Hi! University and institute groups who work on self-driving farm and park machines keep asking us for the same thing: a real working vehicle that they can run by remote today and let their own software drive tomorrow. So please design a cabless, radio-controlled hybrid implement carrier with a sensor rack for autonomous driving. We'd build about 25 a year.

It has to take ordinary category 1 implements at the front (22 mm lower pins, 19 mm top pin), 650 kg at the hooks. The hooks should come down to 210 mm or lower and go up to 550 mm or higher, and a mower must be free to ride up by 100 mm. The power take-off is ISO 500 type 1 (34.9 mm, six splines), 540 and 1,000 rpm, with 25 kW at the shaft for 2.5 hours between fills. For quiet measurements I also want 1.5 hours at 5 km/h with the engine off. Top speed 7 km/h at least. It should climb a 25% grass slope fully loaded, keep all four wheels down with one on a 450 mm bank, turn inside a 6 m circle and have 180 mm under it. For the trailer, without an implement and with the wheels straight: 3.2 m long, 1.9 m wide, 2.5 m high with aerials, 1,500 kg.

The rack carries a lidar that sees all round from at least 1.6 m up, two satellite antennas at least 1.2 m apart, three cameras, a radar and a computer, with 350 W for the lot. The groups will move sensors about, and sometimes take the whole rack off. A stop from the machine or the remote must cut wheels, power take-off and engine within half a second, even with one fault in the circuit. And people will check the oil with the engine hot, so no bare exhaust where they reach in.

**Design reasoning**

**What slope, bank and implement ask for**

I budget 1,210 kg empty. Adding up the pieces gives about 1,320 kg, so I size for that: 1,970 kg with 650 kg on the hooks.

- Climb: 1,970 × 9.81 × (0.243 slope + 0.08 soft grass) = 6.2 kN at the tyres.
- Bank: with a track of 1,330 mm, one wheel up 450 mm twists the axles by asin(450/1,330) = 20° to each other.
- Power take-off (PTO): 25 kW at 540 rpm is 442 N m.

**Decisions**

1. **Two carriages on a free roll pivot.** The alternative is a rigid frame with one swinging axle. Under a frame 580 wide that axle needs 290 × tan 20° = 106 mm of free height, and the floor above it would rise by as much. I divide the frame instead. A hollow 42CrMo4 journal of 90 runs in two bronze bushes in a housing 250 long, and a pin in a curved slot stops it at ±25°. A 10 kN jolt at the rear axle, 336 behind the journal's flange, gives 3.4 kN m on 56,800 mm³, or 59 MPa. The corner there is still sharp in the model: it needs a radius, and its fatigue strength must be worked out. The cables cross through its bore of 60, where they only twist.

2. **The engine drives the PTO by shaft.** An electric PTO would convert the power twice: 25 / (0.9 × 0.9) = 31 kW, which leaves too little of a 35 kW petrol engine for wheels and cooling. So engine, 32 kW generator, electromagnetic clutch and two-speed gearbox (5.2:1 and 2.8:1) stand in one line. At 2,800 rpm they give 540 and 1,000 rpm. Two side tanks hold 43 litres.

3. **A motor in each wheel.** One central motor would need shafts through the pivot and joints that bend 35° at four steered wheels. Each wheel gets a 4.8 kW motor, an 88:1 planetary reducer and a brake. Rated torque is 8.5 × 88 × 0.92 = 688 N m, so four wheels push 4 × 688 / 0.365 = 7.5 kN against 6.2. The brakes hold 4 × 16 × 88 / 0.365 = 15 kN. The hub's taper rollers sit 52 mm from the tyre's middle, which keeps the bending short. Wide 320/55-15 tyres spare the grass.

4. **Both axles steer, each by its own electric rack.** The inner wheel reaches 35°. A front tyre under full load carries about 7 kN (estimate). Turning it while it rolls on grass takes about 0.5 × 7,000 × 0.1 = 350 N m. At full lock the levers are 86 and 164 mm, so the rack needs 350/0.086 + 350/0.164 = 6.2 kN. It is rated at 5 kN and peaks at 9, so full lock is short-time work.

5. **Thin cables to the steered motors.** Three cores in one sheath would be at least 24 thick and need a radius of 7.5 × 24 = 180 in motion. Frame and tyre are only 212 apart. Three loose cores of 11 need 83. They hang in a loop between a clamp on the side plate and the motor's gland.

6. **An electric lift with a floating eye.** Hydraulics would add pump, tank and hoses for one cylinder. The ball-screw actuator is worst off at full height: 6,380 × 613 / 273 = 14.3 kN, plus about 0.5 for the lift frame, against 18 kN rated. Its eye slides 60 freely, which lets the hooks ride up by about 130. Arms of 15 mm S355 and a closed box yoke take the twist from the off-centre actuator.

7. **Batteries as counterweight.** Four 12 V, 176 Ah lead blocks give 8.4 kWh. The mass limit allows their 232 kg, and behind the pivot they work for us: 232 × 1.47 = 341 kg m about the front axle, against 650 × 0.627 = 408 from the load.

8. **A wrapped exhaust behind a shield.** Oil filler and dipstick share the right bay with the silencer. The silencer has 12 mm of silica fibre in a stainless skin, then 12 of air, a 1 mm stainless shield, and 27 of air to the door's flat face. The tailpipe's sleeve has 25 of air to door and cowl. The short flexible pipe from engine to silencer would pass bare about 130 from the oil filler, so a sleeve with 12 of the same fibre is laced round it, from the silencer to the manifold's heat shield. The cowl swings away with the door, so the tailpipe's hot mouth has its own guard: a steel ring of 70 on three legs, which reaches 20 past the mouth. It is 1 thick and leaves the cooling air 10 inside it and 14 outside.

9. **Two stop channels.** Each has its own contacts in button and receiver, its own fuse and its own watchdog. Either one alone takes the torque off the wheels, drops the brakes, opens the PTO clutch, cuts the ignition and shuts the fuel cocks.

10. **A rack of 45 mm slotted aluminium profile.** A welded frame would be stiffer but would fix every sensor's place. The ventilated case for the computer is part of the structure. The lidar stands on top, and a boom across the vehicle holds the antennas. Radio aerials of 655 would stand in the lidar's view and hide about 3° each, so they are 150 long. Screws through cameras and beams together would let the two single cameras slide only as a pair. So the beams have two screws of their own, and each camera sits on its own slot nuts. For the lidar, an 8 mm aluminium plate that fits its foot to any rail comes in the box, with a longer lead. The fitted slot nuts go in only at a rail's open end, and the top rails have none, so the loose nuts for lidar and cameras are the kind that swings in from the front.

**Making 25 a year**

- Frames and lift: mostly laser-cut S355, folded where needed, welded and powder coated. Bores that must line up are machined after welding.
- Journal, kingpins and hubs: turned 42CrMo4, hardened and ground where bearings or bushes run. Motor shafts: the same steel, with ground seats but not hardened.
- Motor housings: sawn from finned aluminium extrusion.
- Hoods and side panels: vacuum-formed ASA, with draft on every wall. Tanks: rotationally moulded HDPE.
- PTO guard, motor caps and pivot liner: sintered PA12, which needs no mould.
- Bought: engine, generator, clutch, gearbox, reducers, bearings, racks, actuator, inverters, batteries, tyres and sensors.

**Putting it together and getting at it**

1. Weld and paint both frames; bolt on the journal, slide on the rear frame, and fit end ring and liner.
2. Hang the steering racks and bolt on the guard rails.
3. Lower in the engine, then generator, clutch and gearbox from the front, then the front inverters and the other electrics of the front carriage.
4. Fit the lift, cooling pack and exhaust, and lace the sleeve round the flexible pipe.
5. Pin in the four wheel drives, built on the bench. Set the cable loops with the wheels straight.
6. Fit batteries, rear electrics, bodywork and wheels.
7. Set the finished rack on its two bearers.

Four M8 screws release the rack once its supply cable and one aerial lead are off. The side doors open 90°. The magnet aerial on the right door must be lifted off first.

**Check against the brief**

- Implement and PTO interfaces: met, with throats of 24 for the 22 mm pins, a 19 mm top pin and a 34.9 mm stub with six splines.
- 650 kg at the hooks: met, 14.8 of 18 kN. This holds only for weight at the hooks. An implement whose centre lies 610 ahead may weigh about 400 kg: 3,924 × 1,182 / 273 = 17 kN, or 17.5 with the lift frame.
- Hook height: met, 185 to 632 mm. Float: met, about 130 mm.
- 25 kW: met; with 5% lost in the gearbox it takes 25 / 0.95 = 26 of the engine's 35 kW. 2.5 hours: to be tested; at about 12 litres an hour the tanks last over 3.
- 1.5 hours on battery: to be tested; I estimate 2.
- 7 km/h: met, 5,400 / 88 × 60 × π × 0.00073 = 8.4.
- 25% climb: missed until tipping is ruled out; the climb itself is to be tested. Rated torque is enough while all four wheels grip, even at 1,500 kg empty (6.8 kN), but the load in front leaves the rear wheels light, most of all when climbing backwards. With the load downhill, a stop that drops the brakes could even tip the machine forwards: that margin must be worked out from the centre of mass, its height and the tyres' grip, and ballast put at the tail if it is short. The motors are also only air-cooled, so their heat on a long climb has to be worked out.
- 450 mm bank: met; 25° allows 562.
- 6 m circle: about 5.1 m by geometry, to be tested. In tight turns the outer wheels turn further than they ideally should, and scrub. Steering at a standstill on asphalt fails at full lock by the same sum: with a friction of 0.8 a rack needs 9.9 kN and peaks at 9. It takes stronger racks, or software that steers that far only while rolling.
- Clearance: 209 mm under the kingpins' grease nipples before the tyres sink under load; 180 mm fully loaded is to be tested; if they sink more than 29, the lower nipples must become flush ones.
- Length, width, height: met, 2.83, 1.67 and 1.95 m.
- 1,500 kg: met; about 1,320 and 32 of petrol leave 148 for cables, oil and coolant; to be weighed.
- Lidar: met. Its window is 1.87 m up, and no other part of the machine reaches that height. The rod aerials end at 1.70 m: 169 lower at a distance of 414, or 22° below level. The rest of the rack hides only what lies more than about 15° down. The short aerials may cost radio range, which is to be tested.
- Antennas: met, 1.44 m apart. Three cameras (one stereo), radar and computer: met, all fitted. 350 W: not shown yet; the rack's supply is fused at 10 A, 480 W, but the converter's loss and low batteries take from that. What is left must be worked out, and the fuse enlarged if it is short.
- Rack adjustable and removable: met. The two single cameras slide separately: 370 of free beam less two feet of 136 leaves them 98, and their feet fit the other rails too. The lidar leaves the cable box's lid with the plate from the box, but on a lower rail the rest of the rack hides part of its view. The rod aerials sit in drilled holes, but they only serve the radios and can stay there. Some joint screws bear on hollow profile and need retightening.
- Remote and own software: the receiver is on the machine's CAN. The computer is meant to be, but the rack's supply cable ends at its DC converter, so the computer still needs a CAN lead. The control software isn't in the model yet.
- Stop within half a second, with one fault: to be tested, once the switching times are added up and each single fault is traced through the circuit.
- No bare exhaust in reach: met. Silencer, flexible pipe and tailpipe are wrapped, the manifold has its heat shield, and the tailpipe's mouth lies 20 deep in its guard and faces away from the bay; only a finger put into the guard from outside can touch it. The temperatures of both shields, sleeves, guard and the silencer's brackets are to be tested.

The tipping margin, the journal's corner and the computer's CAN lead hold up the release. The model that follows has no ballast yet, and it leaves out the lidar's plate and the other loose parts in the box.

design.py (build123d, millimetres) builds the pieces and their assembly, and ends with product, the parts list, where each made piece names the folder of its shop programs. Its other words: bodies: what moves as one, the first standing still; joins: how the copies of a body hold; joints: a tree, each at 0 in the pose drawn; stops: copies that meet at the end of a range; loops: pins that close a linkage; couples: gears, screws, belts and cables; rolls: how it runs on the floor; cables: drawn only; order: each copy with the way it comes from, and how far; show: about six seconds of the product at work; along: threaded on before the wire is fixed; carries: the load of its use; yearly: how many are made in a year; spec: the ratings, loads, sizes and flows of such a product; drives: what moves each axis; tools: tool points with their payload. Part 1 of 7:

FILE: design.py
"""Radio-controlled hybrid implement carrier on four steered wheels, with a sensor rack for autonomous driving."""

import math
from functools import cache

from build123d import *


# Running gear. x points forward, y to the left; the origin lies on the ground midway between the axles.
AXLE_X, AXLE_Z = 710, 365
KING_Y, EAR_GAP, EAR_T = 515, 123, 15  # kingpins; each ear's distance from the axle
KING_D, KING_SEAT_D, KING_SEAT_L, BUSH_D, BUSH_FLANGE = 25, 24, 28, 32, 3
KNUCKLE_T, KNUCKLE_R, KNUCKLE_H, KNUCKLE_LUG_Z = 44, 100, 117.8, -90
ARM_X, ARM_Y, ARM_T = 165, 45, 15  # steering arm
RACK_OFFSET, RACK_PIN_Y, RACK_TRAVEL = 150, 215, 84  # 84 turns the inner wheel by 35 degrees
RACK_Z = AXLE_Z + KNUCKLE_LUG_Z - ARM_T / 2
RACK_SCREWS = [(x, y) for x in (-28, 28) for y in (-80, 80)]
RUN, PRESS, SEAT = 0.06, 0.04, 0.01  # running play, press fit, rolling bearing seat
BUSH_PLAY = 0.12  # pressing closes the kingpins' and lift pins' bushes by 0.035, which leaves 0.085 of play
SHIM_T = 2  # shim packs are made up to the gap that the welded frame has, less 0.2

# Wheel drive, measured outward along the axle from the kingpin
GEAR_D, GEAR_PCD, GEAR_RATIO, GEAR_FLANGE_Z = 150, 176, 88, 30
HUB_BEARING_Z, HUB_BEARING_L, HUB_BEARING_D, HUB_SHAFT_D, HUB_HEX = 78, 40, 80, 50, 28
HUB_CUP_INSET, HUB_SHOULDER_R = 4.5, 38.5  # ISO 355: each cup of a 32010 X is 15.5 wide, its cone 20
HUB_END_Z, HUB_FACE_Z, HUB_PILOT_L = 63, 147, 8
HUB_SEAT_FILLET, HUB_FLANGE_FILLET, HUB_CONE_EDGE_R = 1, 3, 1.2  # ISO 355: the cone of a 32010 X clears a fillet of 1
HUB_HOUSING_FLANGE_T = 14  # the gear screws end 2 short of the motor housing
STATOR_D, STACK_Z, STACK_L = 140, -122, 60
MOTOR_FRONT_Z, MOTOR_L, MOTOR_BACK_Z, TIE_PCD, FINS = -38, 108, -156, 164, 24
FRONT_BEARING_Z, BACK_BEARING_Z, SHAFT_END_Z, KEY_ZS = -46, -152, -185, (-15, -168)
BEARING_FLOAT, SPIGOT_RELIEF, MAGNET_FACE_Z = 1.5, 0.5, -197.7
PAD_W, PAD_Y, PHASE_Z, PHASE_FLANGE_T = 70, 87, -68, 6  # the motor housing's flat for the phase socket
PHASE_SCREWS, PHASE_LEADS = [(x, z) for x in (-28, 28) for z in (-22, 22)], [(x, 12) for x in (-15, 0, 15)]
MOTOR_CLOCKS = {1: 90, -1: 60}  # front and rear: how far the sockets are turned from upright toward the vehicle's middle
BRAKE_L, BRAKE_PCD, ENCODER_Z, ENCODER_SCREW_X, CAP_L = 36, 90, -200, 17, 54

# Wheels: 320/55-15 tyres on 15 inch rims
RIM_T, PILOT_D, WHEEL_PCD, EYE_PCD, VALVE_R, TREAD_PITCHES = 3, 85, 130, 244, 174, 11
DISC_D, DISC_T, EYE_STUD_L = 296, 12, 25
RIM_LINE = [(DISC_D / 2, 1.5), (159, 1.5), (161.5, 75), (189.5, 77), (189.5, 90), (187.7, 98), (189, 124), (206, 126), (208, 139)]  # a hump keeps each bead on its seat
WHEEL_CLOCK = [28, 60, 85, 40]

# Frames
FRAME_IN, SIDE_T, BELLY_Z, BELLY_T, BULKHEAD_T, LUG_T, EYE_T = 285, 5, 305, 4, 8, 10, 8
FRONT_BULKHEAD_T, WEB_XS = 15, (-45, 45)  # two webs close each axle into a box; ribs and gussets stand in line with them
FRAME_OUT, FLOOR_Z, BEAM_TOP = FRAME_IN + SIDE_T, BELLY_Z + BELLY_T, AXLE_Z - EAR_GAP
FRONT_BULKHEAD_X, REAR_BULKHEAD_X, SADDLE_XS = -358, -396, (-615, -960)
PIVOT_Z, PIVOT_SWING, PIVOT_STOP_R, PIVOT_STOP_D, PIVOT_STOP_SEAT = 400, 25, 170, 45, 40
JOURNAL_D, JOURNAL_BORE, JOURNAL_FLANGE, JOURNAL_PCD, JOURNAL_END_PCD = 90, 60, 16, 140, 75
HOUSING_D, HOUSING_BORE, HOUSING_L, THRUST_T = 120, 100, 250, 5
PIVOT_PLAY, PIVOT_PRESS, PIVOT_FLANGE_D = 0.25, 0.06, 108  # pressing closes the bushes by 0.05, which leaves 0.2 of play
HOUSING_X = FRONT_BULKHEAD_X - JOURNAL_FLANGE - THRUST_T
JOURNAL_L = JOURNAL_FLANGE + HOUSING_L + 2 * THRUST_T + 0.3
BAR_W, BAR_T, BAR_SCREW_Y = 40, 20, 200  # cross bars
CABLE_SLOTS, CABLE_SLOT = [(700, 715), (-575, 880)], (110, 44)
CABLE_BEND, PHASE_BEND, LOOP_BEND = 3.2, 4.6, 9  # bend radii in cable diameters: fixed cables, the fixed run of a motor's phases, and what the steering flexes
CORE_D, CORE_PCD, SIGNAL_D = 11, 13, 8  # a wheel motor's three single cores, which lie in trefoil, and its signal cable
LOOP_CLAMPS = [(648, 668, -60), (-599, 772, -145)]  # where the cores are held on the side plates (x, z), and the angle at which the signal cable lies beside them
LOOP_CLAMP_W, LOOP_CLAMP_H, LOOP_CLAMP_SCREWS, SIGNAL_WAY_X = 30, 40, (-21, 31), 20
ARCH_T, ARCH_SCREWS = 2, [(-728, 608), (-543, 535), (-516, 519), (-535, 710), (-685, 710)]
BELLY_HOLES, BELLY_HOLE_D, OUTLET_HOLE_D = [(400, -130), (-440, 200)], 36, 50  # for the steering's cables and the fuel cocks

# Guard rails: centre lines (x, z), and their lugs (x, z, the way that each points)
RAIL_D, RAIL_WALL, RAIL_BEND_R, LUG_HOLES = 42, 3, 84, (43, 85)
RAIL_Y = FRAME_OUT + LUG_T + RAIL_D / 2
FRONT_RAIL = [(-350, 740), (-350, 1005), (-270, 1130), (250, 1106), (842, 1027), (935, 630), (935, 470)]  # its rear leg ends above the steered tyre's sweep
REAR_RAIL = [(-405, 570), (-405, 1108), (-680, 1080), (-1188, 965), (-1184, 780), (-1125, 520)]
FRONT_LUGS = [(875, 885, -1), (935, 520, -1), (-350, 780, 1), (-350, 930, 1)]
REAR_LUGS = [(-405, 600, -1), (-405, 880, -1), (-1150, 630, 1), (-1187, 920, 1)]

# Front linkage, category 1
LIFT_PIVOT, LIFT_ANCHOR, LIFT_EYE, ACTUATOR_Y = (700, 450), (300, 1000), (850, 700), -80
LIFT_RANGE, LIFT_FLOAT = (-20, 21), 60  # hooks from 185 to 632 over the ground; the float lets them ride up by 130
LIFT_ARM_T, LIFT_T, LIFT_IN, LIFT_BEND_X, LIFT_BEND_R, SPLAY, HOOK_IN, HOOK_T = 15, 10, 180, 945, 25, 45, 358, 20
LIFT_Y = LIFT_IN + LIFT_ARM_T / 2
HOOK_X, HOOK_Z, HOOK_BOLTS = 1337, 400, [(1185, 418), (1230, 418)]
LATCH_Z, LATCH_TRAVEL = 469, 28
YOKE_X, YOKE_W, YOKE_TOP, YOKE_SHOULDER, YOKE_FLOOR_Z, YOKE_FLOOR_T = 885, 55, 722, 660, 670, 6
CROSS_TUBE, CROSS_TUBE_D = (1040, 440), 57
MAST_HOLES, TOP_PIN_D, LINK_END = [(1005, 835), (1005, 722)], 19, (1138, 350)
FORK_GAP, MAST_GAP = 50.5, 46.5
ANCHOR_BEAM, ANCHOR_BEAM_W = (225, 1025), 60
ACTUATOR_L = math.dist(LIFT_ANCHOR, LIFT_EYE)

# Power unit and electrics
CRANK_Z, FLYWHEEL_X, GENERATOR_L, CLUTCH_L, NOSE_X, PTO_RATIO = 530, 230, 200, 70, 740, 5.2
PTO_RISE, STUB_L = 40, 76  # the stub ends 521 behind the hooks, and a drive shaft clears the cross tube over the whole lift
GENERATOR_PCD, CLUTCH_PCD, MOUNT_H = 335, 220, 40
GEARBOX_X = FLYWHEEL_X + GENERATOR_L + CLUTCH_L
MOUNTS = [(x, y) for x in (-190, 330) for y in (-190, 190)]
SILENCER_SCREWS, RADIATOR_SCREWS = [(-186, 560), (-186, 860)], [(x, z) for x in (-180, 180) for z in (438, 982)]
SILENCER_W, SILENCER_D, SILENCER_ZS, SILENCER_OUT, INLET_Z, INLET_D = 165, 130, (500, 920), 71, CRANK_Z + 260, 50
LAGGING_T, SHIELD_GAP, SHIELD_T, SHIELD_R, SHIELD_OVERHANG, SHIELD_SCREW_X = 12, 12, 1, 1.5, 25, 35
SHIELD_OUT = SILENCER_OUT + SILENCER_D / 2 + LAGGING_T + SHIELD_GAP
TRAY_Z, TRAY_T, BATTERY, BATTERY_X, BATTERY_PITCH = 480, 3, (560, 125, 283), -760, 126
BATTERY_BARS, BATTERY_PAD_T, PAD_SQUEEZE = (-520, -960), 6, 1
PLATE_Z, PLATE_T = TRAY_Z + TRAY_T + BATTERY[2] + BATTERY_PAD_T - PAD_SQUEEZE + BAR_T, 6
UNITS = {  # length, width, height; M6 screw pitch along and across (0: two screws); plugs in each of its two rows
    "Inverter": (230, 160, 80, 200, 130, 5), "Contactor": (90, 66, 80, 72, 0, 2), "Main fuse": (180, 70, 42, 120, 0, 6),
    "Front fuse box": (160, 70, 42, 120, 0, 4), "Stop relay": (130, 64, 45, 100, 0, 5), "Stop box": (130, 100, 60, 60, 0, 0),
    "Converter": (170, 100, 55, 150, 0, 2), "Vehicle controller": (190, 130, 45, 170, 0, 7), "Radio receiver": (130, 90, 50, 110, 0, 2),
    "Fuel pump": (120, 56, 50, 90, 0, 2), "Air filter": (120, 40, 20, 90, 0, 0), "Computer": (260, 220, 110, 220, 180, 6),
    "Router": (150, 100, 45, 130, 0, 6)}
PLUG_H, FILTER_INLET_X, POWER_UNITS = 10, -60, ("Inverter", "Contactor", "Main fuse", "Front fuse box")
STOP_BOARD_PLUGS = {"controller": (-34, 22), "button": (-34, 0), "contactor": (-34, -22), "radio": (34, 22), "relay": (34, 0), "inverter": (34, -22)}
PLATE_UNITS = {"Inverter": (-660, -130), "Contactor": (-850, -200), "Main fuse": (-868, -108), "Converter": (-630, 170),
               "Vehicle controller": (-845, 135), "Radio receiver": (-630, 55), "Stop box": (-855, 0)}
STOP_BOARD_Z, STOP_BOARD, STOP_BOARD_HOLES = 17, (100, 70), [(x, y) for x in (-45, 45) for y in (-30, 30)]
SIDE_INVERTER_AT, SIDE_UNIT_AT, NODE_AT, SOCKET_AT = (430, 700), (480, 880), (290, 880), (840, 682)
RELAY_AT, FRONT_FUSE_AT, COLD_PLATE_T = (480, 965), (470, 200), 18
CLAMPS, CLAMP_SCREW_Y, CLAMP_WAYS, CLAMP_Z = [(-20, 228), (170, 228)], 46, [(-30, 6), (-13, 14), (7, 18), (29, 18)], 16  # ways: y, diameter
SOCKET_SCREWS = [(SOCKET_AT[0] + x, SOCKET_AT[1]) for x in (-15, 15)]

# Bodywork
PANEL_Y, PANEL_FLOOR, TANK_Y, TANK_WALL, TANK_FLOOR = 343, 16, 304, 5, 56
POD_WALL, PANEL_WALL, COVER_WALL, HOOD_WALL = 3.4, 3.6, 3.7, 3.7
POD_SCREWS, PANEL_SCREWS, TANK_SCREWS = [(-437, 962), (-437, 741), (-1110, 850)], [(650, 800), (884, 682)], [(614, 1002), (802, 923), (335, 570)]
WHIP_AT, TANK_OUTLET, SLEEVE_D, SPUD_D, SPUD_H = (-542, 1022, 38), (282, 534), 14, 20, 16
COVER_Z, COVER_H, COVER_GAP, BEARER_XS, INTAKE_X = 1060, 76, 1, (-208, 107), 335
POST_HOLE = 17.5
HOOD_AT, HOOD_SLOPE, HOOD_BARS = (-778, 1010), 9, (-160, 160)
DECK_AT, DECK_SLOPE, DECK_L, DECK_T, DECK_SCREWS, LAMP_FOOT = (606, 1079), 11, 290, 3, (120, 262), (262, 232)
FLAP_BAR, FLAP_T, TAIL_BARS, TAIL_T = (728, 995), 4, [(-1150, 470), (-1150, 880)], 2
TAIL_LAMP_AT, STOP_BUTTON_AT, CHARGE_SOCKET_AT, ISOLATOR_AT = (-1282, 985), (0, 800), (-150, 800), (130, 800)
ISOLATOR_D, ISOLATOR_SCREWS = 56, [(0, -38), (0, 38)]
DOOR_Y, DOOR_T, DOOR_BACK, DOOR_LOW, DOOR_HIGH, DOOR_SLOPE, DOOR_SLOPE_L = 478, 2, -238, (208, 482), (281, 982), 39, 130
DOOR_LEAN = math.degrees(math.atan2(DOOR_HIGH[0] - DOOR_LOW[0], DOOR_HIGH[1] - DOOR_LOW[1]))
CHEEK_T, HINGE_ZS, LATCH_AT, COWL_X, TAILPIPE_Z = 3, (560, 900), (220, 790), -55, 1005
TAILPIPE_D, TAILPIPE_OUT, TAILPIPE_LAGGING_T, TAILPIPE_AIR = 38, 205, 5, 25  # the bay's cooling air leaves through the gap round the tailpipe's sleeve
MOUTH_GUARD_R, MOUTH_GUARD_ENDS, PIPE_SLEEVE_L = 35, (175, 225), 100  # the guard stays when the door opens, and the door's window clears it

# Sensor rack
PROFILE, RACK_BASE_Z, RACK_RAIL_Y, RACK_INNER_Y, SHORT_RAIL, BASE_RAIL, BOOM_L, BEAM_L = 45, 1188, 260, 110, 270, 490, 1670, 420
RACK_FRONT_X, BEARER_Z, BEARER_T = 229, 1160, 6
CASE_X, CASE_Y, CASE_H, CASE_TUBE, CASE_T, PAN_H = 267, 275, 295, 30, 2, 52
CASE_Z = RACK_BASE_Z + PROFILE
CASE_TOP, CASE_MID = CASE_Z + CASE_H, CASE_Z + CASE_H / 2
BRIDGE_Z, BOOM_X, CROSS_X = CASE_TOP + PROFILE, RACK_FRONT_X - SHORT_RAIL - PROFILE / 2, RACK_FRONT_X + PROFILE / 2
CASE_BOLTS_LOW, CASE_BOLTS_HIGH, PAN_SCREWS = (-180, 180), (70, 180), [(y, 43) for y in (-226, 226)]
LOUVRE_PANEL, LOUVRE_T, LOUVRE, LOUVRE_SCREWS = (502, 262), 1.5, (100, 14, 6), [(x, z) for x in (-244, 244) for z in (-98, 98)]
LOUVRES = [(133 * column, 105 - 21 * row) for column in (-1, 0, 1) for row in range(6)]
CASE_UNITS = {"Computer": (-70, 70), "Router": (120, -130), "Converter": (-110, -150)}
HANDLE_AT, STUB_AERIALS, FRONT_GLANDS, BACK_GLANDS = (-40, 1412), [(-82, 1345), (-15, 1345), (85, 1358), (130, 1358)], [(-170, 1370), (-215, 1450)], [(y, z) for z in (1420, 1370) for y in (-190, 190)] + [(0, 1420), (-120, 1420)]
BRIDGE_X, BRIDGE_L, BRIDGE_W, BRIDGE_H, BRIDGE_SCREWS, LID_SCREWS = 71, 308, 360, 86, (-70, 100), (0, 100)
LID_LATCH_X, LID_LATCH_SCREWS, HUB_FOOT_T, HUB_FEET = -92, [(0, 22), (0, 44)], 4, [(x, y) for x in (-66, 66) for y in (-82, 82)]
SENSOR_HUB, SWIVEL_YS = (215, 140, 106), (-150, 0)
LIDAR_X, LIDAR_SCREW_X, CAMERA_Y, CAMERA_SCREW_Y, STEREO_X, STEREO_SCREW_Y = -6, 68, 114, 55, 376, 122
SCANNER_X, SCANNER_SCREWS, AERIAL_Y, DISH_AT, DISH_SCREWS = 440, (-45, 45), 425, (-12, 720), (665, 785)
BRACKET_SCREWS, BRACKET_BOOM_YS, RAIL_WASHER_T = (5, 33), (310, 335), 4

PITCH = {3: 0.5, 4: 0.7, 5: 0.8, 6: 1, 8: 1.25, 10: 1.5, 12: 1.75, 14: 2, 16: 2}
CLINCH = {4: (5.4, 7.9, 2), 6: (8.7, 11, 4)}  # self-clinching nuts: shank, body, height
LOW = (Align.CENTER, Align.CENTER, Align.MIN)
HIGH = (Align.CENTER, Align.CENTER, Align.MAX)
X, Y, Z = Vector(1, 0, 0), Vector(0, 1, 0), Vector(0, 0, 1)


# ---------------------------------------------------------------- sketches and features that many pieces share

def sin(degrees):
    return math.sin(math.radians(degrees))


def cos(degrees):
    return math.cos(math.radians(degrees))


def tan(degrees):
    return math.tan(math.radians(degrees))


def on_circle(diameter, count, start=0):
    return [(diameter / 2 * cos(start + 360 * k / count), diameter / 2 * sin(start + 360 * k / count)) for k in range(count)]


def facing(point, way, across=None):
    """A place whose z axis points the given way."""
    return Plane(point, x_dir=across, z_dir=way).location


def mirrored(half):
    """A whole outline from its half at positive x."""
    return [*half, *((-p[0], *p[1:]) for p in reversed(half))]


def outline(points, plane=Plane.XY):
    """A face through corners (x, y), or (x, y, radius)."""
    corners = [tuple(p[:2]) for p in points]
    area = sum(a[0] * b[1] - a[1] * b[0] for a, b in zip(corners, corners[1:] + corners[:1]))
    with BuildSketch(plane) as sketch:
        Polygon(*(corners if area > 0 else corners[::-1]), align=None)
        for x, y, radius in (p for p in points if len(p) > 2):
            fillet(sketch.vertices().sort_by_distance((x, y, 0))[0], radius)
    return sketch.sketch


def band(line, width, radius=0):
    """The corners of a strip along a centre line; radius is the inner one of its bends."""
    points, sides = [Vector(p) for p in line], ([], [])
    for k, point in enumerate(points):
        before = (point - points[k - 1] if k else points[1] - point).normalized()
        after = (points[k + 1] - point).normalized() if k < len(points) - 1 else before
        mitre = Z.cross(before + after) * (width / 2 / (1 + before.dot(after)))
        for side, way in zip(sides, (1, -1)):
            corner, turn = point + mitre * way, before.cross(after).Z * way
            side.append((corner.X, corner.Y, radius + width * (turn < 0)) if radius and abs(turn) > 1e-6 else (corner.X, corner.Y))
    return sides[0] + sides[1][::-1]


def pierced(points, holes=(), windows=(), slots=(), plane=Plane.XY):
    """A blank: its outline, less round holes (x, y, d), windows (outlines) and slots (x, y, length, width, angle)."""
    with BuildSketch(plane) as sketch:
        add(outline(points))
        for d in {h[2] for h in holes}:
            with Locations(*[h[:2] for h in holes if h[2] == d]):
                Circle(d / 2, mode=Mode.SUBTRACT)
        for window in windows:
            add(outline(window), mode=Mode.SUBTRACT)
        for size in {s[2:] for s in slots}:
            with Locations(*[s[:2] for s in slots if s[2:] == size]):
                SlotOverall(*size, mode=Mode.SUBTRACT)
    return sketch.sketch


def rectangle(x0, y0, x1, y1, radius=0):
    return [(x, y, radius) if radius else (x, y) for x, y in ((x0, y0), (x1, y0), (x1, y1), (x0, y1))]


def sized(points, d):
    return [(x, y, d) for x, y in points]


def hexagon(across_flats):
    return on_circle(across_flats / cos(30), 6)


def turn(profile, mode=Mode.ADD, plane=Plane.XZ):
    """Revolves (radius, height) corners about the plane's upright axis."""
    revolve(outline(profile, plane), Axis(plane.origin, plane.y_dir), mode=mode)


def prism(points, start, end, plane=Plane.XY, mode=Mode.ADD):
    extrude(outline(points, plane.offset(start)), end - start, dir=plane.z_dir, mode=mode)


def rod(start, way, d, length, mode=Mode.ADD):
    with Locations(facing(start, way)):
        Cylinder(d / 2, length, align=LOW, mode=mode)


def bore(points, d, start, end, plane=Plane.XY):
    """Holes along the plane's normal."""
    with Locations(*[plane.location * Pos(x, y, start) for x, y in points]):
        Cylinder(d / 2, end - start, align=LOW, mode=Mode.SUBTRACT)


def blind(at, way, d, depth, tapped=False):
    """A drilled hole with its point; under a thread the tap drill goes three pitches deeper."""
    core, floor = (round(d - PITCH[d] + 0.01, 1), depth + 3 * PITCH[d]) if tapped else (d, depth)
    step = [(d / 2, depth), (core / 2, depth)] if tapped else []
    across = Plane(at, z_dir=way).x_dir
    turn([(0, -1), (d / 2, -1), *step, (core / 2, floor), (0, floor + core / 2 / tan(59))], Mode.SUBTRACT, Plane(at, across, across.cross(Vector(way))))


def edge_plane(plane, a, b):
    """At the start of a blank's edge from a to b (anticlockwise): x points out of the blank, y along the edge."""
    return Plane(plane.from_local_coords(a), x_dir=(plane.from_local_coords(b) - plane.from_local_coords(a)).normalized().cross(plane.z_dir), z_dir=plane.z_dir)


def past_bend(plane, angle, t, radius):
    """Where the sheet goes on after a bend that starts at the plane's y axis. A positive angle folds toward its z."""
    centre = t + radius if angle > 0 else -radius
    return Plane(plane.location * Pos(0, 0, centre) * Rot(0, -angle, 0) * Pos(0, 0, -centre))


def flange(plane, angle, t, radius, points, **cuts):
    """A bend and the leg after it, whose outline starts and ends on x = 0. Gives the leg's plane."""
    root = outline(rectangle(points[0][1], 0, points[-1][1], t), Plane(plane.origin, plane.y_dir, plane.x_dir))
    revolve(root, Axis(plane.from_local_coords((0, 0, t + radius if angle > 0 else -radius)), plane.y_dir * (-1 if angle > 0 else 1)), abs(angle))
    leg = past_bend(plane, angle, t, radius)
    extrude(pierced(points, plane=leg, **cuts), t, dir=leg.z_dir)
    return leg


def onward(plane, length):
    return Plane(plane.location * Pos(length, 0, 0))


def facet(a, b, lean, crown=0):
    """A face of a shell through a and b, which run anticlockwise. lean: 0 is a wall along the pull, 90 looks along it. crown: the radius of its swell."""
    a, b = Vector(a), Vector(b)
    run = (b - a).normalized()
    out = run.cross(Z).normalized()
    normal = out * cos(lean) + out.cross(run) * sin(lean)
    rise = crown - math.sqrt(crown ** 2 - (b - a).length ** 2 / 4) if crown else 0
    return (a + b) / 2 + normal * rise, normal, crown


def level(height, way=1):
    return Z * height, Z * way, 0


def recess(floor, corners, leans):
    """A flat floor with walls through the corners, open where they end."""
    return [level(floor), *(facet((*a, floor), (*b, floor), lean) for a, b, lean in zip(corners, corners[1:], leans))]


def bounded(facets, grow, side):
    """All that lies behind (side 1) or before (side -1) the facets, each moved outward by grow."""
    with BuildPart() as block:
        Box(3000, 3000, 600)
        for at, normal, crown in facets:
            if crown:
                with Locations(facing(at - normal * crown, normal.cross(Vector(1, 0.01, 0)), -normal)):
                    Sphere(crown + grow, mode=Mode.INTERSECT)
            else:
                split(bisect_by=Plane(at + normal * grow, z_dir=normal * side), keep=Keep.BOTTOM)
    return block.part


def creases(shape, hollow):
    """The sharp edges of a shape: its inside corners, or its outside ones."""
    owners, found = {}, []
    for face in shape.faces():
        for edge in face.edges():
            owners.setdefault(edge, []).append((face, edge))
    for (first, edge), (second, _) in (pair for pair in owners.values() if len(pair) == 2):
        bend = first.normal_at(edge @ 0.5).cross(second.normal_at(edge @ 0.5)).dot(edge % 0.5)
        if abs(bend) > 0.02 and (bend < 0) == hollow:
            found.append(edge)
    return found


def sculpted(facets, scoops, grow=0, radius=6, closed=False):
    """A solid bounded by facets, less its scoops, with every crease rounded. Unless closed, it runs on below z = 0."""
    with BuildPart() as solid:
        add(bounded([*facets, level(0 if closed else -40, -1)], grow, 1))
        for scoop in scoops:
            add(bounded(scoop, grow, -1), mode=Mode.SUBTRACT)
        fillet(creases(solid.part, True), radius + 5 - grow)
        fillet([e for e in creases(solid.part, False) if closed or e.center().Z > -39], radius + grow)
    return solid.part


def formed(shape, wall, rim=0):
    """The sheet that is drawn over that shape and trimmed at z = rim."""
    add(sculpted(*shape, wall))
    add(sculpted(*shape), mode=Mode.SUBTRACT)
    split(bisect_by=Plane.XY.offset(rim))


# ---------------------------------------------------------------- frames

DECK = Pos(DECK_AT[0], 0, DECK_AT[1]) * Rot(0, DECK_SLOPE, 0)
HOOD = Pos(HOOD_AT[0], 0, HOOD_AT[1]) * Rot(0, -HOOD_SLOPE, 0)
DECK_SCREW_DROP, DECK_HOLE = 20, (LAMP_FOOT[0] - 75, 20)


def in_side(place):
    return place.position.X, place.position.Z


def unit_screws(name, at=(0, 0)):
    _, _, _, along, across, _ = UNITS[name]
    return [(at[0] + x, at[1] + y) for x in (-along / 2, along / 2) for y in sorted({-across / 2, across / 2})]


def lug_screws(lugs):
    return [(x + way * reach, z) for x, z, way in lugs for reach in LUG_HOLES]


def loop_clamp_screws(x, z, angle):
    return [(x + reach * cos(angle), z + reach * sin(angle)) for reach in LOOP_CLAMP_SCREWS]


def axle_dip(x):
    return [(x - 85, BELLY_Z), (x - 55, BEAM_TOP), (x + 55, BEAM_TOP), (x + 85, BELLY_Z)]


FRONT_BARS = [*(Pos(x, 0, COVER_Z - BAR_T / 2) for x in BEARER_XS), Pos(FLAP_BAR[0], 0, FLAP_BAR[1]) * Rot(0, 90, 0)]
REAR_BARS = [*(Pos(x, 0, PLATE_Z - BAR_T / 2) for x in BATTERY_BARS), *(HOOD * Pos(x, 0, -BAR_T / 2) for x in HOOD_BARS),
             *(Pos(x, 0, z) * Rot(0, -90, 0) for x, z in TAIL_BARS)]
DECK_HOLES = [in_side(DECK * Pos(x, 0, -DECK_SCREW_DROP)) for x in DECK_SCREWS]


@cache
def make_front_side_plate():
    edge = [(FRONT_BULKHEAD_X, BELLY_Z), *axle_dip(AXLE_X), (880, 345, 30), (918, 420, 30), (918, 570, 15), (765, 600, 20), (765, 655, 15), (905, 655, 12), (900, 710, 12),
            (765, 710, 15), (765, 856, 15), (908, 856, 20), (888, 1024, 15), (600, 1079), (240, 1096), (-290, 1110, 30), (FRONT_BULKHEAD_X, 1040)]
    holes = [*sized(lug_screws(FRONT_LUGS), 11), *sized(map(in_side, FRONT_BARS), 11), *sized([*TANK_SCREWS, *DECK_HOLES, *SILENCER_SCREWS, *RADIATOR_SCREWS], 9),
             *sized([*unit_screws("Inverter", SIDE_INVERTER_AT), *unit_screws("Fuel pump", SIDE_UNIT_AT), *unit_screws("Vehicle controller", NODE_AT), *unit_screws("Stop relay", RELAY_AT), *SOCKET_SCREWS], 6.6),
             *sized(loop_clamp_screws(*LOOP_CLAMPS[0]), 6), (*LIFT_PIVOT, 60), (*TANK_OUTLET, OUTLET_HOLE_D)]
    windows = [rectangle(-165, 400, 165, 1000, 40), rectangle(590, 835, 705, 940, 30), rectangle(765, 948, 835, 1002, 24)]
    with BuildPart() as plate:
        extrude(pierced(edge, holes, windows, [(*CABLE_SLOTS[0], *CABLE_SLOT, 90)]), SIDE_T)
    return plate.part


@cache
def make_rear_side_plate():
    front = REAR_BULKHEAD_X + BULKHEAD_T
    edge = [(front, BELLY_Z), (front, 1020, 20), (-470, 1088, 40), (-680, 1070), (-1100, 975), (-1123, 1005), (-1197, 1030, 40), (-1300, 1026, 10), (-1304, 965, 20),
            (-1267, 790, 30), (-1172, 700), (-1172, 420, 30), (-1100, BELLY_Z), *axle_dip(-AXLE_X)]
    holes = [*sized(lug_screws(REAR_LUGS), 11), *sized(map(in_side, REAR_BARS[2:]), 11), (*TAIL_LAMP_AT, 9), (*SILL_HOLE, 45),
             *sized([*ARCH_SCREWS, *loop_clamp_screws(*LOOP_CLAMPS[1])], 6)]
    slots = [(*in_side(bar), 17, 11, 90) for bar in REAR_BARS[:2]]  # the bars are pushed down onto the batteries as they come
    windows = [[(-1250, 990, 10), (-1195, 990, 10), (-1215, 890, 10), (-1240, 890, 10)], [(-1040, 810, 20), (-920, 810, 20), (-920, 735, 30), (-635, 735, 30), (-635, 973, 30), (-1040, 925, 30)]]
    with BuildPart() as plate:
        extrude(pierced(edge, holes, windows, [*slots, (*CABLE_SLOTS[1], *CABLE_SLOT, 90)]), SIDE_T)
    return plate.part


SILL_HOLE = (-470, 390)


@cache
def make_sill():
    with BuildPart() as sill:
        extrude(pierced(rectangle(-612, 314, -394, 445, 10), [(*SILL_HOLE, 45)]), SIDE_T)
    return sill.part


@cache
def make_arch_plate():  # takes the stones that the rear tyre throws
    edge = [(-785, 594, 2), (-652, 594), (-652, 508, 4), (-502, 508, 6), (-502, 560), (-516, 574), (-516, 728, 6), (-704, 728, 6), (-704, 620), (-728, 634, 16)]
    with BuildPart() as plate:
        extrude(pierced(edge, sized(ARCH_SCREWS, 6.6)), ARCH_T)
    return plate.part


BELLY_SCREWS = [*unit_screws("Front fuse box", FRONT_FUSE_AT), *((x, y + v) for x, y in CLAMPS for v in (-CLAMP_SCREW_Y, CLAMP_SCREW_Y))]


def rack_screws(end):
    return [(end * (AXLE_X - RACK_OFFSET + x), end * y) for x, y in RACK_SCREWS]


@cache
def make_front_belly():
    with BuildPart() as belly:
        extrude(pierced(rectangle(FRONT_BULKHEAD_X + FRONT_BULKHEAD_T, -FRAME_IN, AXLE_X + 85, FRAME_IN), [*sized([*MOUNTS, *rack_screws(1)], 11), (*BELLY_HOLES[0], BELLY_HOLE_D), *sized(BELLY_SCREWS, 6.6)],
                        [rectangle(-140, -120, 50, 120, 30), rectangle(90, -100, 240, 100, 30)]), BELLY_T)
    return belly.part


@cache
def make_rear_belly():
    with BuildPart() as belly:
        extrude(pierced(rectangle(-1100, -FRAME_IN, REAR_BULKHEAD_X, FRAME_IN), [*sized(rack_screws(-1), 11), (*BELLY_HOLES[1], BELLY_HOLE_D)], [rectangle(-920, -200, -790, 200, 30)]), BELLY_T)
    return belly.part


def about_pivot(points):
    return [(y, PIVOT_Z + z) for y, z in points]


@cache
def make_front_bulkhead():
    holes = [(0, PIVOT_Z, 70.3), *sized(about_pivot(on_circle(JOURNAL_PCD, 6)), 13), (0, PIVOT_Z + PIVOT_STOP_R, PIVOT_STOP_SEAT + 0.4)]
    with BuildPart() as bulkhead:
        extrude(pierced(rectangle(-FRAME_IN, BELLY_Z, FRAME_IN, 1040), holes, [rectangle(-260, 640, 260, 1015, 50), rectangle(-235, 370, -130, 570, 30), rectangle(130, 370, 235, 570, 30)]), FRONT_BULKHEAD_T)
    return bulkhead.part


@cache
def make_rear_bulkhead():  # the curved slot ends the pivot's travel
    with BuildPart() as bulkhead:
        with BuildSketch():
            add(pierced(rectangle(-FRAME_IN, BELLY_Z, FRAME_IN, 680), [(0, PIVOT_Z, HOUSING_D + 0.4)], [rectangle(-235, 370, -140, 620, 30), rectangle(140, 370, 235, 620, 30)]))
            half = PIVOT_SWING - math.degrees(1 / PIVOT_STOP_R)
            with BuildLine(mode=Mode.PRIVATE) as path:
                CenterArc((0, PIVOT_Z), PIVOT_STOP_R, 90 - half, 2 * half)
            SlotArc(path.edge(), PIVOT_STOP_D + 2, mode=Mode.SUBTRACT)
        extrude(amount=BULKHEAD_T)
    return bulkhead.part


@cache
def make_saddle():  # carries the pivot housing and the battery tray
    with BuildPart() as saddle:
        extrude(pierced(rectangle(-FRAME_IN, FLOOR_Z, FRAME_IN, TRAY_Z), [(0, PIVOT_Z, HOUSING_D + 0.4)], [rectangle(-245, 345, -105, 445, 30), rectangle(105, 345, 245, 445, 30)]), BULKHEAD_T)
    return saddle.part


@cache
def make_axle_beam():
    half = [(40, -KING_Y - 40, 38), (60, -FRAME_OUT), (60, FRAME_OUT), (40, KING_Y + 40, 38)]
    with BuildPart() as beam:
        extrude(pierced(mirrored(half), sized([(0, -KING_Y), (0, KING_Y)], BUSH_D)), EAR_T)
    return beam.part


@cache
def make_axle_web():
    with BuildPart() as web:
        extrude(pierced(rectangle(-FRAME_IN, BEAM_TOP, FRAME_IN, BELLY_Z), sized([(y, (BEAM_TOP + BELLY_Z) / 2) for y in (-100, 0, 100)], 26)), LUG_T)
    return web.part


@cache
def make_front_rib():  # carries the upper kingpin's moment down to the axle
    inner = LIFT_Y + FORK_GAP / 2 + LIFT_T
    with BuildPart() as rib:
        extrude(outline([(inner, FLOOR_Z), (FRAME_IN, FLOOR_Z), (FRAME_IN, 600), (FRAME_IN - 25, 600, 8), (inner, 490, 60)]), LUG_T)
    return rib.part


@cache
def make_rear_rib():  # slim beside the batteries
    with BuildPart() as rib:
        extrude(outline([(220, FLOOR_Z), (FRAME_IN, FLOOR_Z), (FRAME_IN, 600), (260, 600, 8), (260, TRAY_Z - 8, 30), (220, 410, 30)]), EAR_T)
    return rib.part


@cache
def make_kingpin_ear():
    reach = KING_Y - FRAME_OUT
    with BuildPart() as ear:
        extrude(pierced(mirrored([(75, 0), (58, reach + 38, 24)]), [(0, reach, BUSH_D)]), EAR_T)
    return ear.part


@cache
def make_ear_gusset():  # runs on past the kingpin, so that the ear isn't bent alone
    reach = KING_Y - FRAME_OUT + 10
    with BuildPart() as gusset:
        extrude(outline([(0, 0), (reach, 0), (reach, 10), (20, 85), (0, 85)]), LUG_T)
    return gusset.part


@cache
def make_front_eye():
    with BuildPart() as eye:
        extrude(pierced([(508, 1040, 8), (690, 1040, 8), (690, 1062), (620, 1092, 80), (566, 1180, 34), (508, 1180, 34)], [(544, 1143, 40)]), EYE_T)
    return eye.part


@cache
def make_rear_eye():
    with BuildPart() as eye:
        extrude(pierced([(-580, 1050, 8), (-398, 1000, 8), (-432, 1194, 34), (-590, 1108, 10)], [(-470, 1133, 40)]), EYE_T)
    return eye.part


@cache
def make_tank_rest():
    with BuildPart() as rest:
        extrude(outline([(0, 0), (56, 0), (56, 52, 8), (0, 52, 8)]), SIDE_T)
    return rest.part


PANEL_BOSS_L, PANEL_BOSS_THREAD = PANEL_Y + PANEL_FLOOR - FRAME_OUT, (8, 16)
PANEL_BOSS = [(0, 0), (9, 0), (9, PANEL_BOSS_L - 0.5), (8.5, PANEL_BOSS_L), (0, PANEL_BOSS_L)]


@cache
def make_panel_boss():
    with BuildPart() as boss:
        turn(PANEL_BOSS)
        blind(Z * PANEL_BOSS_L, -Z, *PANEL_BOSS_THREAD, tapped=True)
    return boss.part


@cache
def make_cross_bar():
    with BuildPart() as bar:
        Box(BAR_W, 2 * FRAME_IN, BAR_T)
        bore([(0, -BAR_SCREW_Y), (0, BAR_SCREW_Y)], 10, -BAR_T, BAR_T)
        for way in (-1, 1):
            blind(Y * way * FRAME_IN, Y * -way, 10, 24, tapped=True)
    return bar.part


def guard_rail(points):
    with BuildPart() as rail:
        with BuildLine() as path:
            FilletPolyline(*points, radius=RAIL_BEND_R)
        with BuildSketch(Plane(points[0], z_dir=Vector(points[1]) - Vector(points[0]))):
            Circle(RAIL_D / 2)
            Circle(RAIL_D / 2 - RAIL_WALL, mode=Mode.SUBTRACT)
        sweep(path=path.line)
    return rail.part


@cache
def make_front_rail():
    return guard_rail(FRONT_RAIL)


@cache
def make_rear_rail():
    return guard_rail(REAR_RAIL)


@cache
def make_rail_lug():
    with BuildPart() as lug:
        extrude(pierced(rectangle(-16, -22, LUG_HOLES[1] + 20, 22, 10), [(x, 0, 10) for x in LUG_HOLES]), LUG_T)
    return lug.part


@cache
def make_tube_plug():
    ribs = [(RAIL_D / 2 - RAIL_WALL + proud, z - drop) for z in (-2, -6, -10) for proud, drop in ((0, 0), (1, 0), (1, 2), (0, 3.5))]
    with BuildPart() as plug:
        turn([(0, 4), (RAIL_D / 2, 4, 3), (RAIL_D / 2, 0), (RAIL_D / 2 - RAIL_WALL, 0), *ribs, (15, -14), (15, 0), (0, 0)])
    return plug.part


# ---------------------------------------------------------------- chassis pivot, greased through the hole in the right sill

def chamfered(r0, r1, z0, z1, c=0.5):
    """The section of a ring with its edges broken."""
    return [(r0, z0 + c), (r0 + c, z0), (r1 - c, z0), (r1, z0 + c), (r1, z1 - c), (r1 - c, z1), (r0 + c, z1), (r0, z1 - c)]


def lead_in(d, z0, z1):
    """The section of a bore with a chamfer at each mouth."""
    return [(0, z0), (d / 2 + 0.5, z0), (d / 2, z0 + 0.5), (d / 2, z1 - 0.5), (d / 2 + 0.5, z1), (0, z1)]


def flanged(bore_d, seat_d, flange_d, flange_t, length, press=PRESS):
    """The section of a bush whose flange stands on z = 0."""
    r, s = bore_d / 2, (seat_d + press) / 2
    return [(r, flange_t - 0.5), (r + 0.5, flange_t), (flange_d / 2, flange_t), (flange_d / 2, 0), (s, 0), (s, 1 - length), (s - 0.4, -length), (r, -length)]


JOURNAL_R = (JOURNAL_D - PIVOT_PLAY) / 2
JOURNAL = [(JOURNAL_BORE / 2, -6), (34, -6), (35, -5), (35, 0), (85, 0), (85, JOURNAL_FLANGE), (JOURNAL_R, JOURNAL_FLANGE), (JOURNAL_R, JOURNAL_L - 1), (JOURNAL_R - 0.6, JOURNAL_L), (JOURNAL_BORE / 2, JOURNAL_L)]
PIVOT_HOUSING = chamfered(HOUSING_BORE / 2, HOUSING_D / 2, 0, HOUSING_L, 1)
PIVOT_BUSH = flanged(JOURNAL_D, HOUSING_BORE, PIVOT_FLANGE_D, THRUST_T, 50, PIVOT_PRESS)
HOUSING_NIPPLE = facing((-HOUSING_D / 2, 0, HOUSING_X - SILL_HOLE[0]), -X)
STOP_PIN = [(0, -FRONT_BULKHEAD_T), (PIVOT_STOP_SEAT / 2 - 0.5, -FRONT_BULKHEAD_T), (PIVOT_STOP_SEAT / 2, 0.5 - FRONT_BULKHEAD_T), (PIVOT_STOP_SEAT / 2, 0),
            (PIVOT_STOP_D / 2, 0), (PIVOT_STOP_D / 2, 41), (PIVOT_STOP_D / 2 - 1, 42), (0, 42)]


def turned(profile):
    with BuildPart() as piece:
        turn(profile)
    return piece.part


@cache
def make_pivot_journal():
    with BuildPart() as journal:
        turn(JOURNAL)
        bore(on_circle(JOURNAL_PCD, 6), 12, 0, JOURNAL_FLANGE)
        for x, y in on_circle(JOURNAL_END_PCD, 6):
            blind((x, y, JOURNAL_L), -Z, 8, 18, tapped=True)
    return journal.part


@cache
def make_pivot_housing():
    with BuildPart() as housing:
        turn(PIVOT_HOUSING)
        bore([(0, 0)], 8, -20, 0, Plane(HOUSING_NIPPLE))
    return housing.part


@cache
def make_pivot_bush():
    return turned(PIVOT_BUSH)


@cache
def make_pivot_ring():
    with BuildPart() as ring:
        Cylinder(HOUSING_D / 2, LUG_T, align=LOW)
        bore([(0, 0)], JOURNAL_BORE, 0, LUG_T)
        bore(on_circle(JOURNAL_END_PCD, 6), 9, 0, LUG_T)
    return ring.part


@cache
def make_pivot_seal():  # round each bush's flange, squeezed from 6 to 5: it keeps dirt out and lets old grease past
    with BuildPart() as seal:
        Torus(PIVOT_FLANGE_D / 2 + 3, 3)
    return seal.part

@cache
def make_pivot_liner():  # keeps the twisting cables off the steel
    r, end = JOURNAL_BORE / 2 - 0.2, JOURNAL_L + LUG_T + 12
    return turned([(r - 3.5, -16, 6), (34, -16, 1), (34, -6), (r, -6), (r, end, 1), (r - 3.5, end, 2)])


@cache
def make_stop_pin():
    return turned(STOP_PIN)


# ---------------------------------------------------------------- steering

BUSH = flanged(KING_D, BUSH_D, 48, BUSH_FLANGE, EAR_T)
KING_JOURNAL = EAR_GAP + EAR_T + 0.5 - KNUCKLE_H
KINGPIN = [(0, -KING_SEAT_L), (KING_SEAT_D / 2 - 0.6, -KING_SEAT_L), ((KING_SEAT_D + PRESS) / 2, 1.5 - KING_SEAT_L), ((KING_SEAT_D + PRESS) / 2, 0), ((KING_D - BUSH_PLAY) / 2, 0),
           ((KING_D - BUSH_PLAY) / 2, KING_JOURNAL), (18, KING_JOURNAL), (18, KING_JOURNAL + 5), (17, KING_JOURNAL + 6), (0, KING_JOURNAL + 6)]
KING_SCREW_Z, NIPPLE_THREAD = KNUCKLE_H - 11, (8, 12)
KNUCKLE = [(34, KNUCKLE_H, 4), (-34, KNUCKLE_H, 4), (-KNUCKLE_R - 4, 60, 60), (-KNUCKLE_R - 4, -38, 20), (-119, -56, 10), (-119, KNUCKLE_LUG_Z, 4), (-56, KNUCKLE_LUG_Z, 11),
           (-34, -KNUCKLE_H, 4), (34, -KNUCKLE_H, 4), (KNUCKLE_R + 4, -60, 60), (KNUCKLE_R + 4, 60, 60)]


@cache
def make_bush():
    return turned(BUSH)


@cache
def make_shim():
    return turned(rectangle((KING_D + 0.2) / 2, 0, 24, SHIM_T))


@cache
def make_kingpin():  # the grease nipple's thread also takes a puller
    with BuildPart() as pin:
        turn(KINGPIN)
        blind(Z * (KING_JOURNAL + 6), -Z, *NIPPLE_THREAD, tapped=True)
        rod((0, 0, 13), X, 3, KING_D, Mode.SUBTRACT)
    return pin.part


@cache
def make_knuckle():
    with BuildPart() as knuckle:
        extrude(pierced(KNUCKLE, sized(on_circle(GEAR_PCD, 6), 11)), KNUCKLE_T / 2, both=True)
        turn(lead_in(GEAR_D, -KNUCKLE_T / 2, KNUCKLE_T / 2), Mode.SUBTRACT)
        for way in (-1, 1):
            blind(Y * way * KNUCKLE_H, Y * -way, KING_SEAT_D, KING_SEAT_L + 3)
        bore([(0, -KING_SCREW_Z), (0, KING_SCREW_Z)], 8, 0, KNUCKLE_T / 2)
    return knuckle.part


@cache
def make_steering_arm():
    edge = [(61, -22, 6), (122, -22, 20), (ARM_X + 32, ARM_Y - 2, 21), (ARM_X + 2, ARM_Y + 32, 21), (112, 22, 20), (61, 22, 6)]
    with BuildPart() as arm:
        extrude(pierced(edge, [(ARM_X, ARM_Y, 12)]), ARM_T)
    return arm.part


TRACK_ROD_L = math.hypot(ARM_X - RACK_OFFSET, KING_Y - ARM_Y - RACK_PIN_Y)


@cache
def make_track_rod():
    with BuildPart() as track:
        for x in (0, TRACK_ROD_L):
            rod((x, 0, -19.8), Z, 40, 19.6)
        rod((15, 0, -10), X, 16, TRACK_ROD_L - 30)
        prism(hexagon(17), 50, TRACK_ROD_L - 50, Plane((0, 0, -10), Y, X))
        bore([(0, 0), (TRACK_ROD_L, 0)], 16 + RUN, -20, 0)
    return track.part


@cache
def make_shoulder_screw():  # ISO 7379, 16 x 20
    with BuildPart() as screw:
        turn([(0, -14), (6, -14), (6, 0), (8, 0), (8, 20), (12, 20), (12, 30), (11, 31), (0, 31)])
        prism(hexagon(8), 25, 31, mode=Mode.SUBTRACT)
    return screw.part


RACK_TOP = BELLY_Z - RACK_Z


@cache
def make_rack_housing():
    with BuildPart() as housing:
        prism([(-42, RACK_TOP), (-42, -36, 20), (42, -36, 20), (42, RACK_TOP)], -102, 102, Plane.XZ)
        prism(rectangle(-118, -36, 0, 36, 30), -102, -60, Plane.XZ)
        rod((-82, 60, 0), -Y, 70, 160)
        bore([(0, 0)], 36 + RUN, -102, 102, Plane.XZ)
        bore(RACK_SCREWS, 10, RACK_TOP - 18, RACK_TOP)
    return housing.part


@cache
def make_rack_rod():
    with BuildPart() as rack:
        rod(Y * (24 - RACK_PIN_Y), Y, 36, 2 * RACK_PIN_Y - 48)
        prism(rectangle(-15, -RACK_PIN_Y - 17, 15, RACK_PIN_Y + 17, 14), -ARM_T / 2, ARM_T / 2)
        bore([(0, -RACK_PIN_Y), (0, RACK_PIN_Y)], 12, -ARM_T, ARM_T)
    return rack.part


# ---------------------------------------------------------------- wheel drive

HUB_SEAL_Z = HUB_BEARING_Z + HUB_BEARING_L
CUP_ZS = (HUB_BEARING_Z + HUB_CUP_INSET, HUB_SEAL_Z - HUB_CUP_INSET)
HUB_HOUSING = [(GEAR_D / 2 + 0.5, GEAR_FLANGE_Z), (KNUCKLE_R, GEAR_FLANGE_Z), (KNUCKLE_R, GEAR_FLANGE_Z + HUB_HOUSING_FLANGE_T), (68, GEAR_FLANGE_Z + HUB_HOUSING_FLANGE_T), (68, 64), (50, 76), (50, 127), (49, 128),
               (36.5, 128), (36, 127), (36, HUB_SEAL_Z + 1), (HUB_SHOULDER_R, HUB_SEAL_Z + 1), (HUB_SHOULDER_R, CUP_ZS[1]), (HUB_BEARING_D / 2, CUP_ZS[1]),
               (HUB_BEARING_D / 2, 62), (HUB_BEARING_D / 2 + 1, 61), (60.5, 61), (60.5, 36.5), (GEAR_D / 2, 36.5), (GEAR_D / 2, GEAR_FLANGE_Z + 0.5)]
HUB_RELIEF = (HUB_BEARING_Z - 2.5, HUB_BEARING_Z + 0.5, HUB_SHAFT_D - 2.4)
HUB = [(HUB_HEX / 2 - 0.25, HUB_END_Z), (23.8, HUB_END_Z), (HUB_SHAFT_D / 2, HUB_END_Z + 1.2), (HUB_SHAFT_D / 2, HUB_RELIEF[0]), ((HUB_SHAFT_D + SEAT) / 2, HUB_RELIEF[1]), ((HUB_SHAFT_D + SEAT) / 2, HUB_SEAL_Z, HUB_SEAT_FILLET),
       (29.5, HUB_SEAL_Z), (30, HUB_SEAL_Z + 1), (30, 131, HUB_FLANGE_FILLET), (79, 131), (79, HUB_FACE_Z), (PILOT_D / 2 - 0.15, HUB_FACE_Z), (PILOT_D / 2 - 0.15, HUB_FACE_Z + HUB_PILOT_L - 1),
       (PILOT_D / 2 - 1.15, HUB_FACE_Z + HUB_PILOT_L), (HUB_HEX / 2 - 0.25, HUB_FACE_Z + HUB_PILOT_L)]
SPIGOT_R, MOTOR_END_Z = (STATOR_D - RUN) / 2, MOTOR_FRONT_Z - MOTOR_L
FRONT_SHIELD = [(22, -26 - SPIGOT_RELIEF), (GEAR_D / 2, -26 - SPIGOT_RELIEF), (GEAR_D / 2, -22.5), (GEAR_D / 2 + 0.5, -KNUCKLE_T / 2), (KNUCKLE_R, -KNUCKLE_T / 2), (KNUCKLE_R, MOTOR_FRONT_Z), (SPIGOT_R, MOTOR_FRONT_Z), (SPIGOT_R, -41.5), (SPIGOT_R - 0.5, -42),
                (35, -42), (35, FRONT_BEARING_Z), (26.5, FRONT_BEARING_Z), (26 - SEAT, FRONT_BEARING_Z + 0.5), (26 - SEAT, FRONT_BEARING_Z + 15), (22, FRONT_BEARING_Z + 15)]
BACK_SHIELD = [(20, MOTOR_BACK_Z), (90, MOTOR_BACK_Z), (90, MOTOR_END_Z), (SPIGOT_R, MOTOR_END_Z), (SPIGOT_R, -142.5), (SPIGOT_R - 0.5, -142), (31, -142), (31, BACK_BEARING_Z + 14),
               (24, BACK_BEARING_Z + 14), (23.5 + SEAT, BACK_BEARING_Z + 13.5), (23.5 + SEAT, BACK_BEARING_Z - BEARING_FLOAT), (20, BACK_BEARING_Z - BEARING_FLOAT)]  # its bearing floats
BRAKE_R, SUN_R = (18 - 0.03) / 2, (20 - 0.03) / 2
MOTOR_SHAFT = [(0, SHAFT_END_Z), (BRAKE_R - 0.5, SHAFT_END_Z), (BRAKE_R, SHAFT_END_Z + 0.5), (BRAKE_R, BACK_BEARING_Z - 1), (10 + SEAT / 2, BACK_BEARING_Z), (10 + SEAT / 2, BACK_BEARING_Z + 14), (13, BACK_BEARING_Z + 14),
               (13, STACK_Z - 4), (15 + PRESS / 2, STACK_Z), (15 + PRESS / 2, STACK_Z + STACK_L), (16.5, STACK_Z + STACK_L), (16.5, FRONT_BEARING_Z), (12.5 + SEAT / 2, FRONT_BEARING_Z),
               (12.5 + SEAT / 2, FRONT_BEARING_Z + 15), (SUN_R, FRONT_BEARING_Z + 18), (SUN_R, -2.5), (SUN_R - 0.5, -2), (0, -2)]
KEY_W, KEY_L, KEY_FLOORS = 6, 18, (6.5, 5.5)
PHASE_PAD, PHASE_SOCKET_H, SENSOR_LEAD_Y, CAP_LUGS = facing((0, PAD_Y, PHASE_Z), Y, -X), 50, 60, 6
HOLDER_L = SHAFT_END_Z - MAGNET_FACE_Z - 0.7
HOLDER_SEAT, MAGNET_SEAT = (6.1, 5), (6.1, 2.3)  # diameter and depth; both are glued
MAGNET_HOLDER = [(0, -4), (2.6, -4), (3, -3.6), (3, 0), (5, 0), (5, HOLDER_L), (0, HOLDER_L)]


@cache
def make_hub_housing():
    with BuildPart() as housing:
        turn(HUB_HOUSING)
        bore(on_circle(GEAR_PCD, 6), 11, GEAR_FLANGE_Z, GEAR_FLANGE_Z + HUB_HOUSING_FLANGE_T)
    return housing.part


@cache
def make_hub():
    with BuildPart() as hub:
        turn(HUB)
        turn(rectangle(HUB_RELIEF[2] / 2, HUB_RELIEF[0], 27, HUB_RELIEF[1]), Mode.SUBTRACT)
        prism(hexagon(HUB_HEX), HUB_END_Z, HUB_FACE_Z + HUB_PILOT_L, mode=Mode.SUBTRACT)
        bore(on_circle(WHEEL_PCD, 4), 14, 131, HUB_FACE_Z)
    return hub.part


def roller_track(gap):
    """Two rows of taper rollers in O arrangement."""
    return [(31.5 + gap, 0), (31.5 + gap, 2 - gap), (37 + gap, 2 - gap), (34 + gap, 18), (34 + gap, 22), (37 + gap, 38 + gap), (31.5 + gap, 38 + gap), (31.5 + gap, HUB_BEARING_L)]


@cache
def make_hub_bearing_cone():
    return turned([(HUB_SHAFT_D / 2, HUB_BEARING_L, HUB_CONE_EDGE_R), (HUB_SHAFT_D / 2, 0, HUB_CONE_EDGE_R), *roller_track(0)])


@cache
def make_hub_bearing_cup():  # the two cups stand back to back, between the housing's shoulder and the reducer's nose
    low, high = HUB_CUP_INSET, HUB_BEARING_L - HUB_CUP_INSET
    return turned([(HUB_BEARING_D / 2, high), (HUB_BEARING_D / 2, low), (36.6, low), *roller_track(0.04)[3:5], (36.6, high)])


@cache
def make_hub_seal():
    return turned([(30, 0), (36, 0), (36, 8), (30, 8), (30, 6), (33, 6), (33, 2), (30, 2)])


@cache
def make_hub_nut():  # KM10
    with BuildPart() as nut:
        turn([(25, 0), (35, 0), (35, 7), (30.5, 11), (25, 11)])
        with PolarLocations(35, 4):
            Box(5, 6, 22, mode=Mode.SUBTRACT)
    return nut.part


@cache
def make_gear_ring():
    r = (GEAR_D - RUN) / 2
    with BuildPart() as ring:
        turn([(20.05, -26), (r, -26), (r, KNUCKLE_T / 2), (KNUCKLE_R, KNUCKLE_T / 2), (KNUCKLE_R, GEAR_FLANGE_Z), (r, GEAR_FLANGE_Z), (r, 36), (60, 36), (60, 60), (39.9, 60), (39.9, CUP_ZS[0] - 0.1),
              (HUB_SHOULDER_R, CUP_ZS[0] - 0.1), (HUB_SHOULDER_R, HUB_BEARING_Z - 0.5), (36, HUB_BEARING_Z - 0.5), (36, 54), (54, 54), (54, 30), (66, 30), (66, -20), (20.05, -20)])
        bore(on_circle(GEAR_PCD, 6), 11, 0, GEAR_FLANGE_Z)
    return ring.part
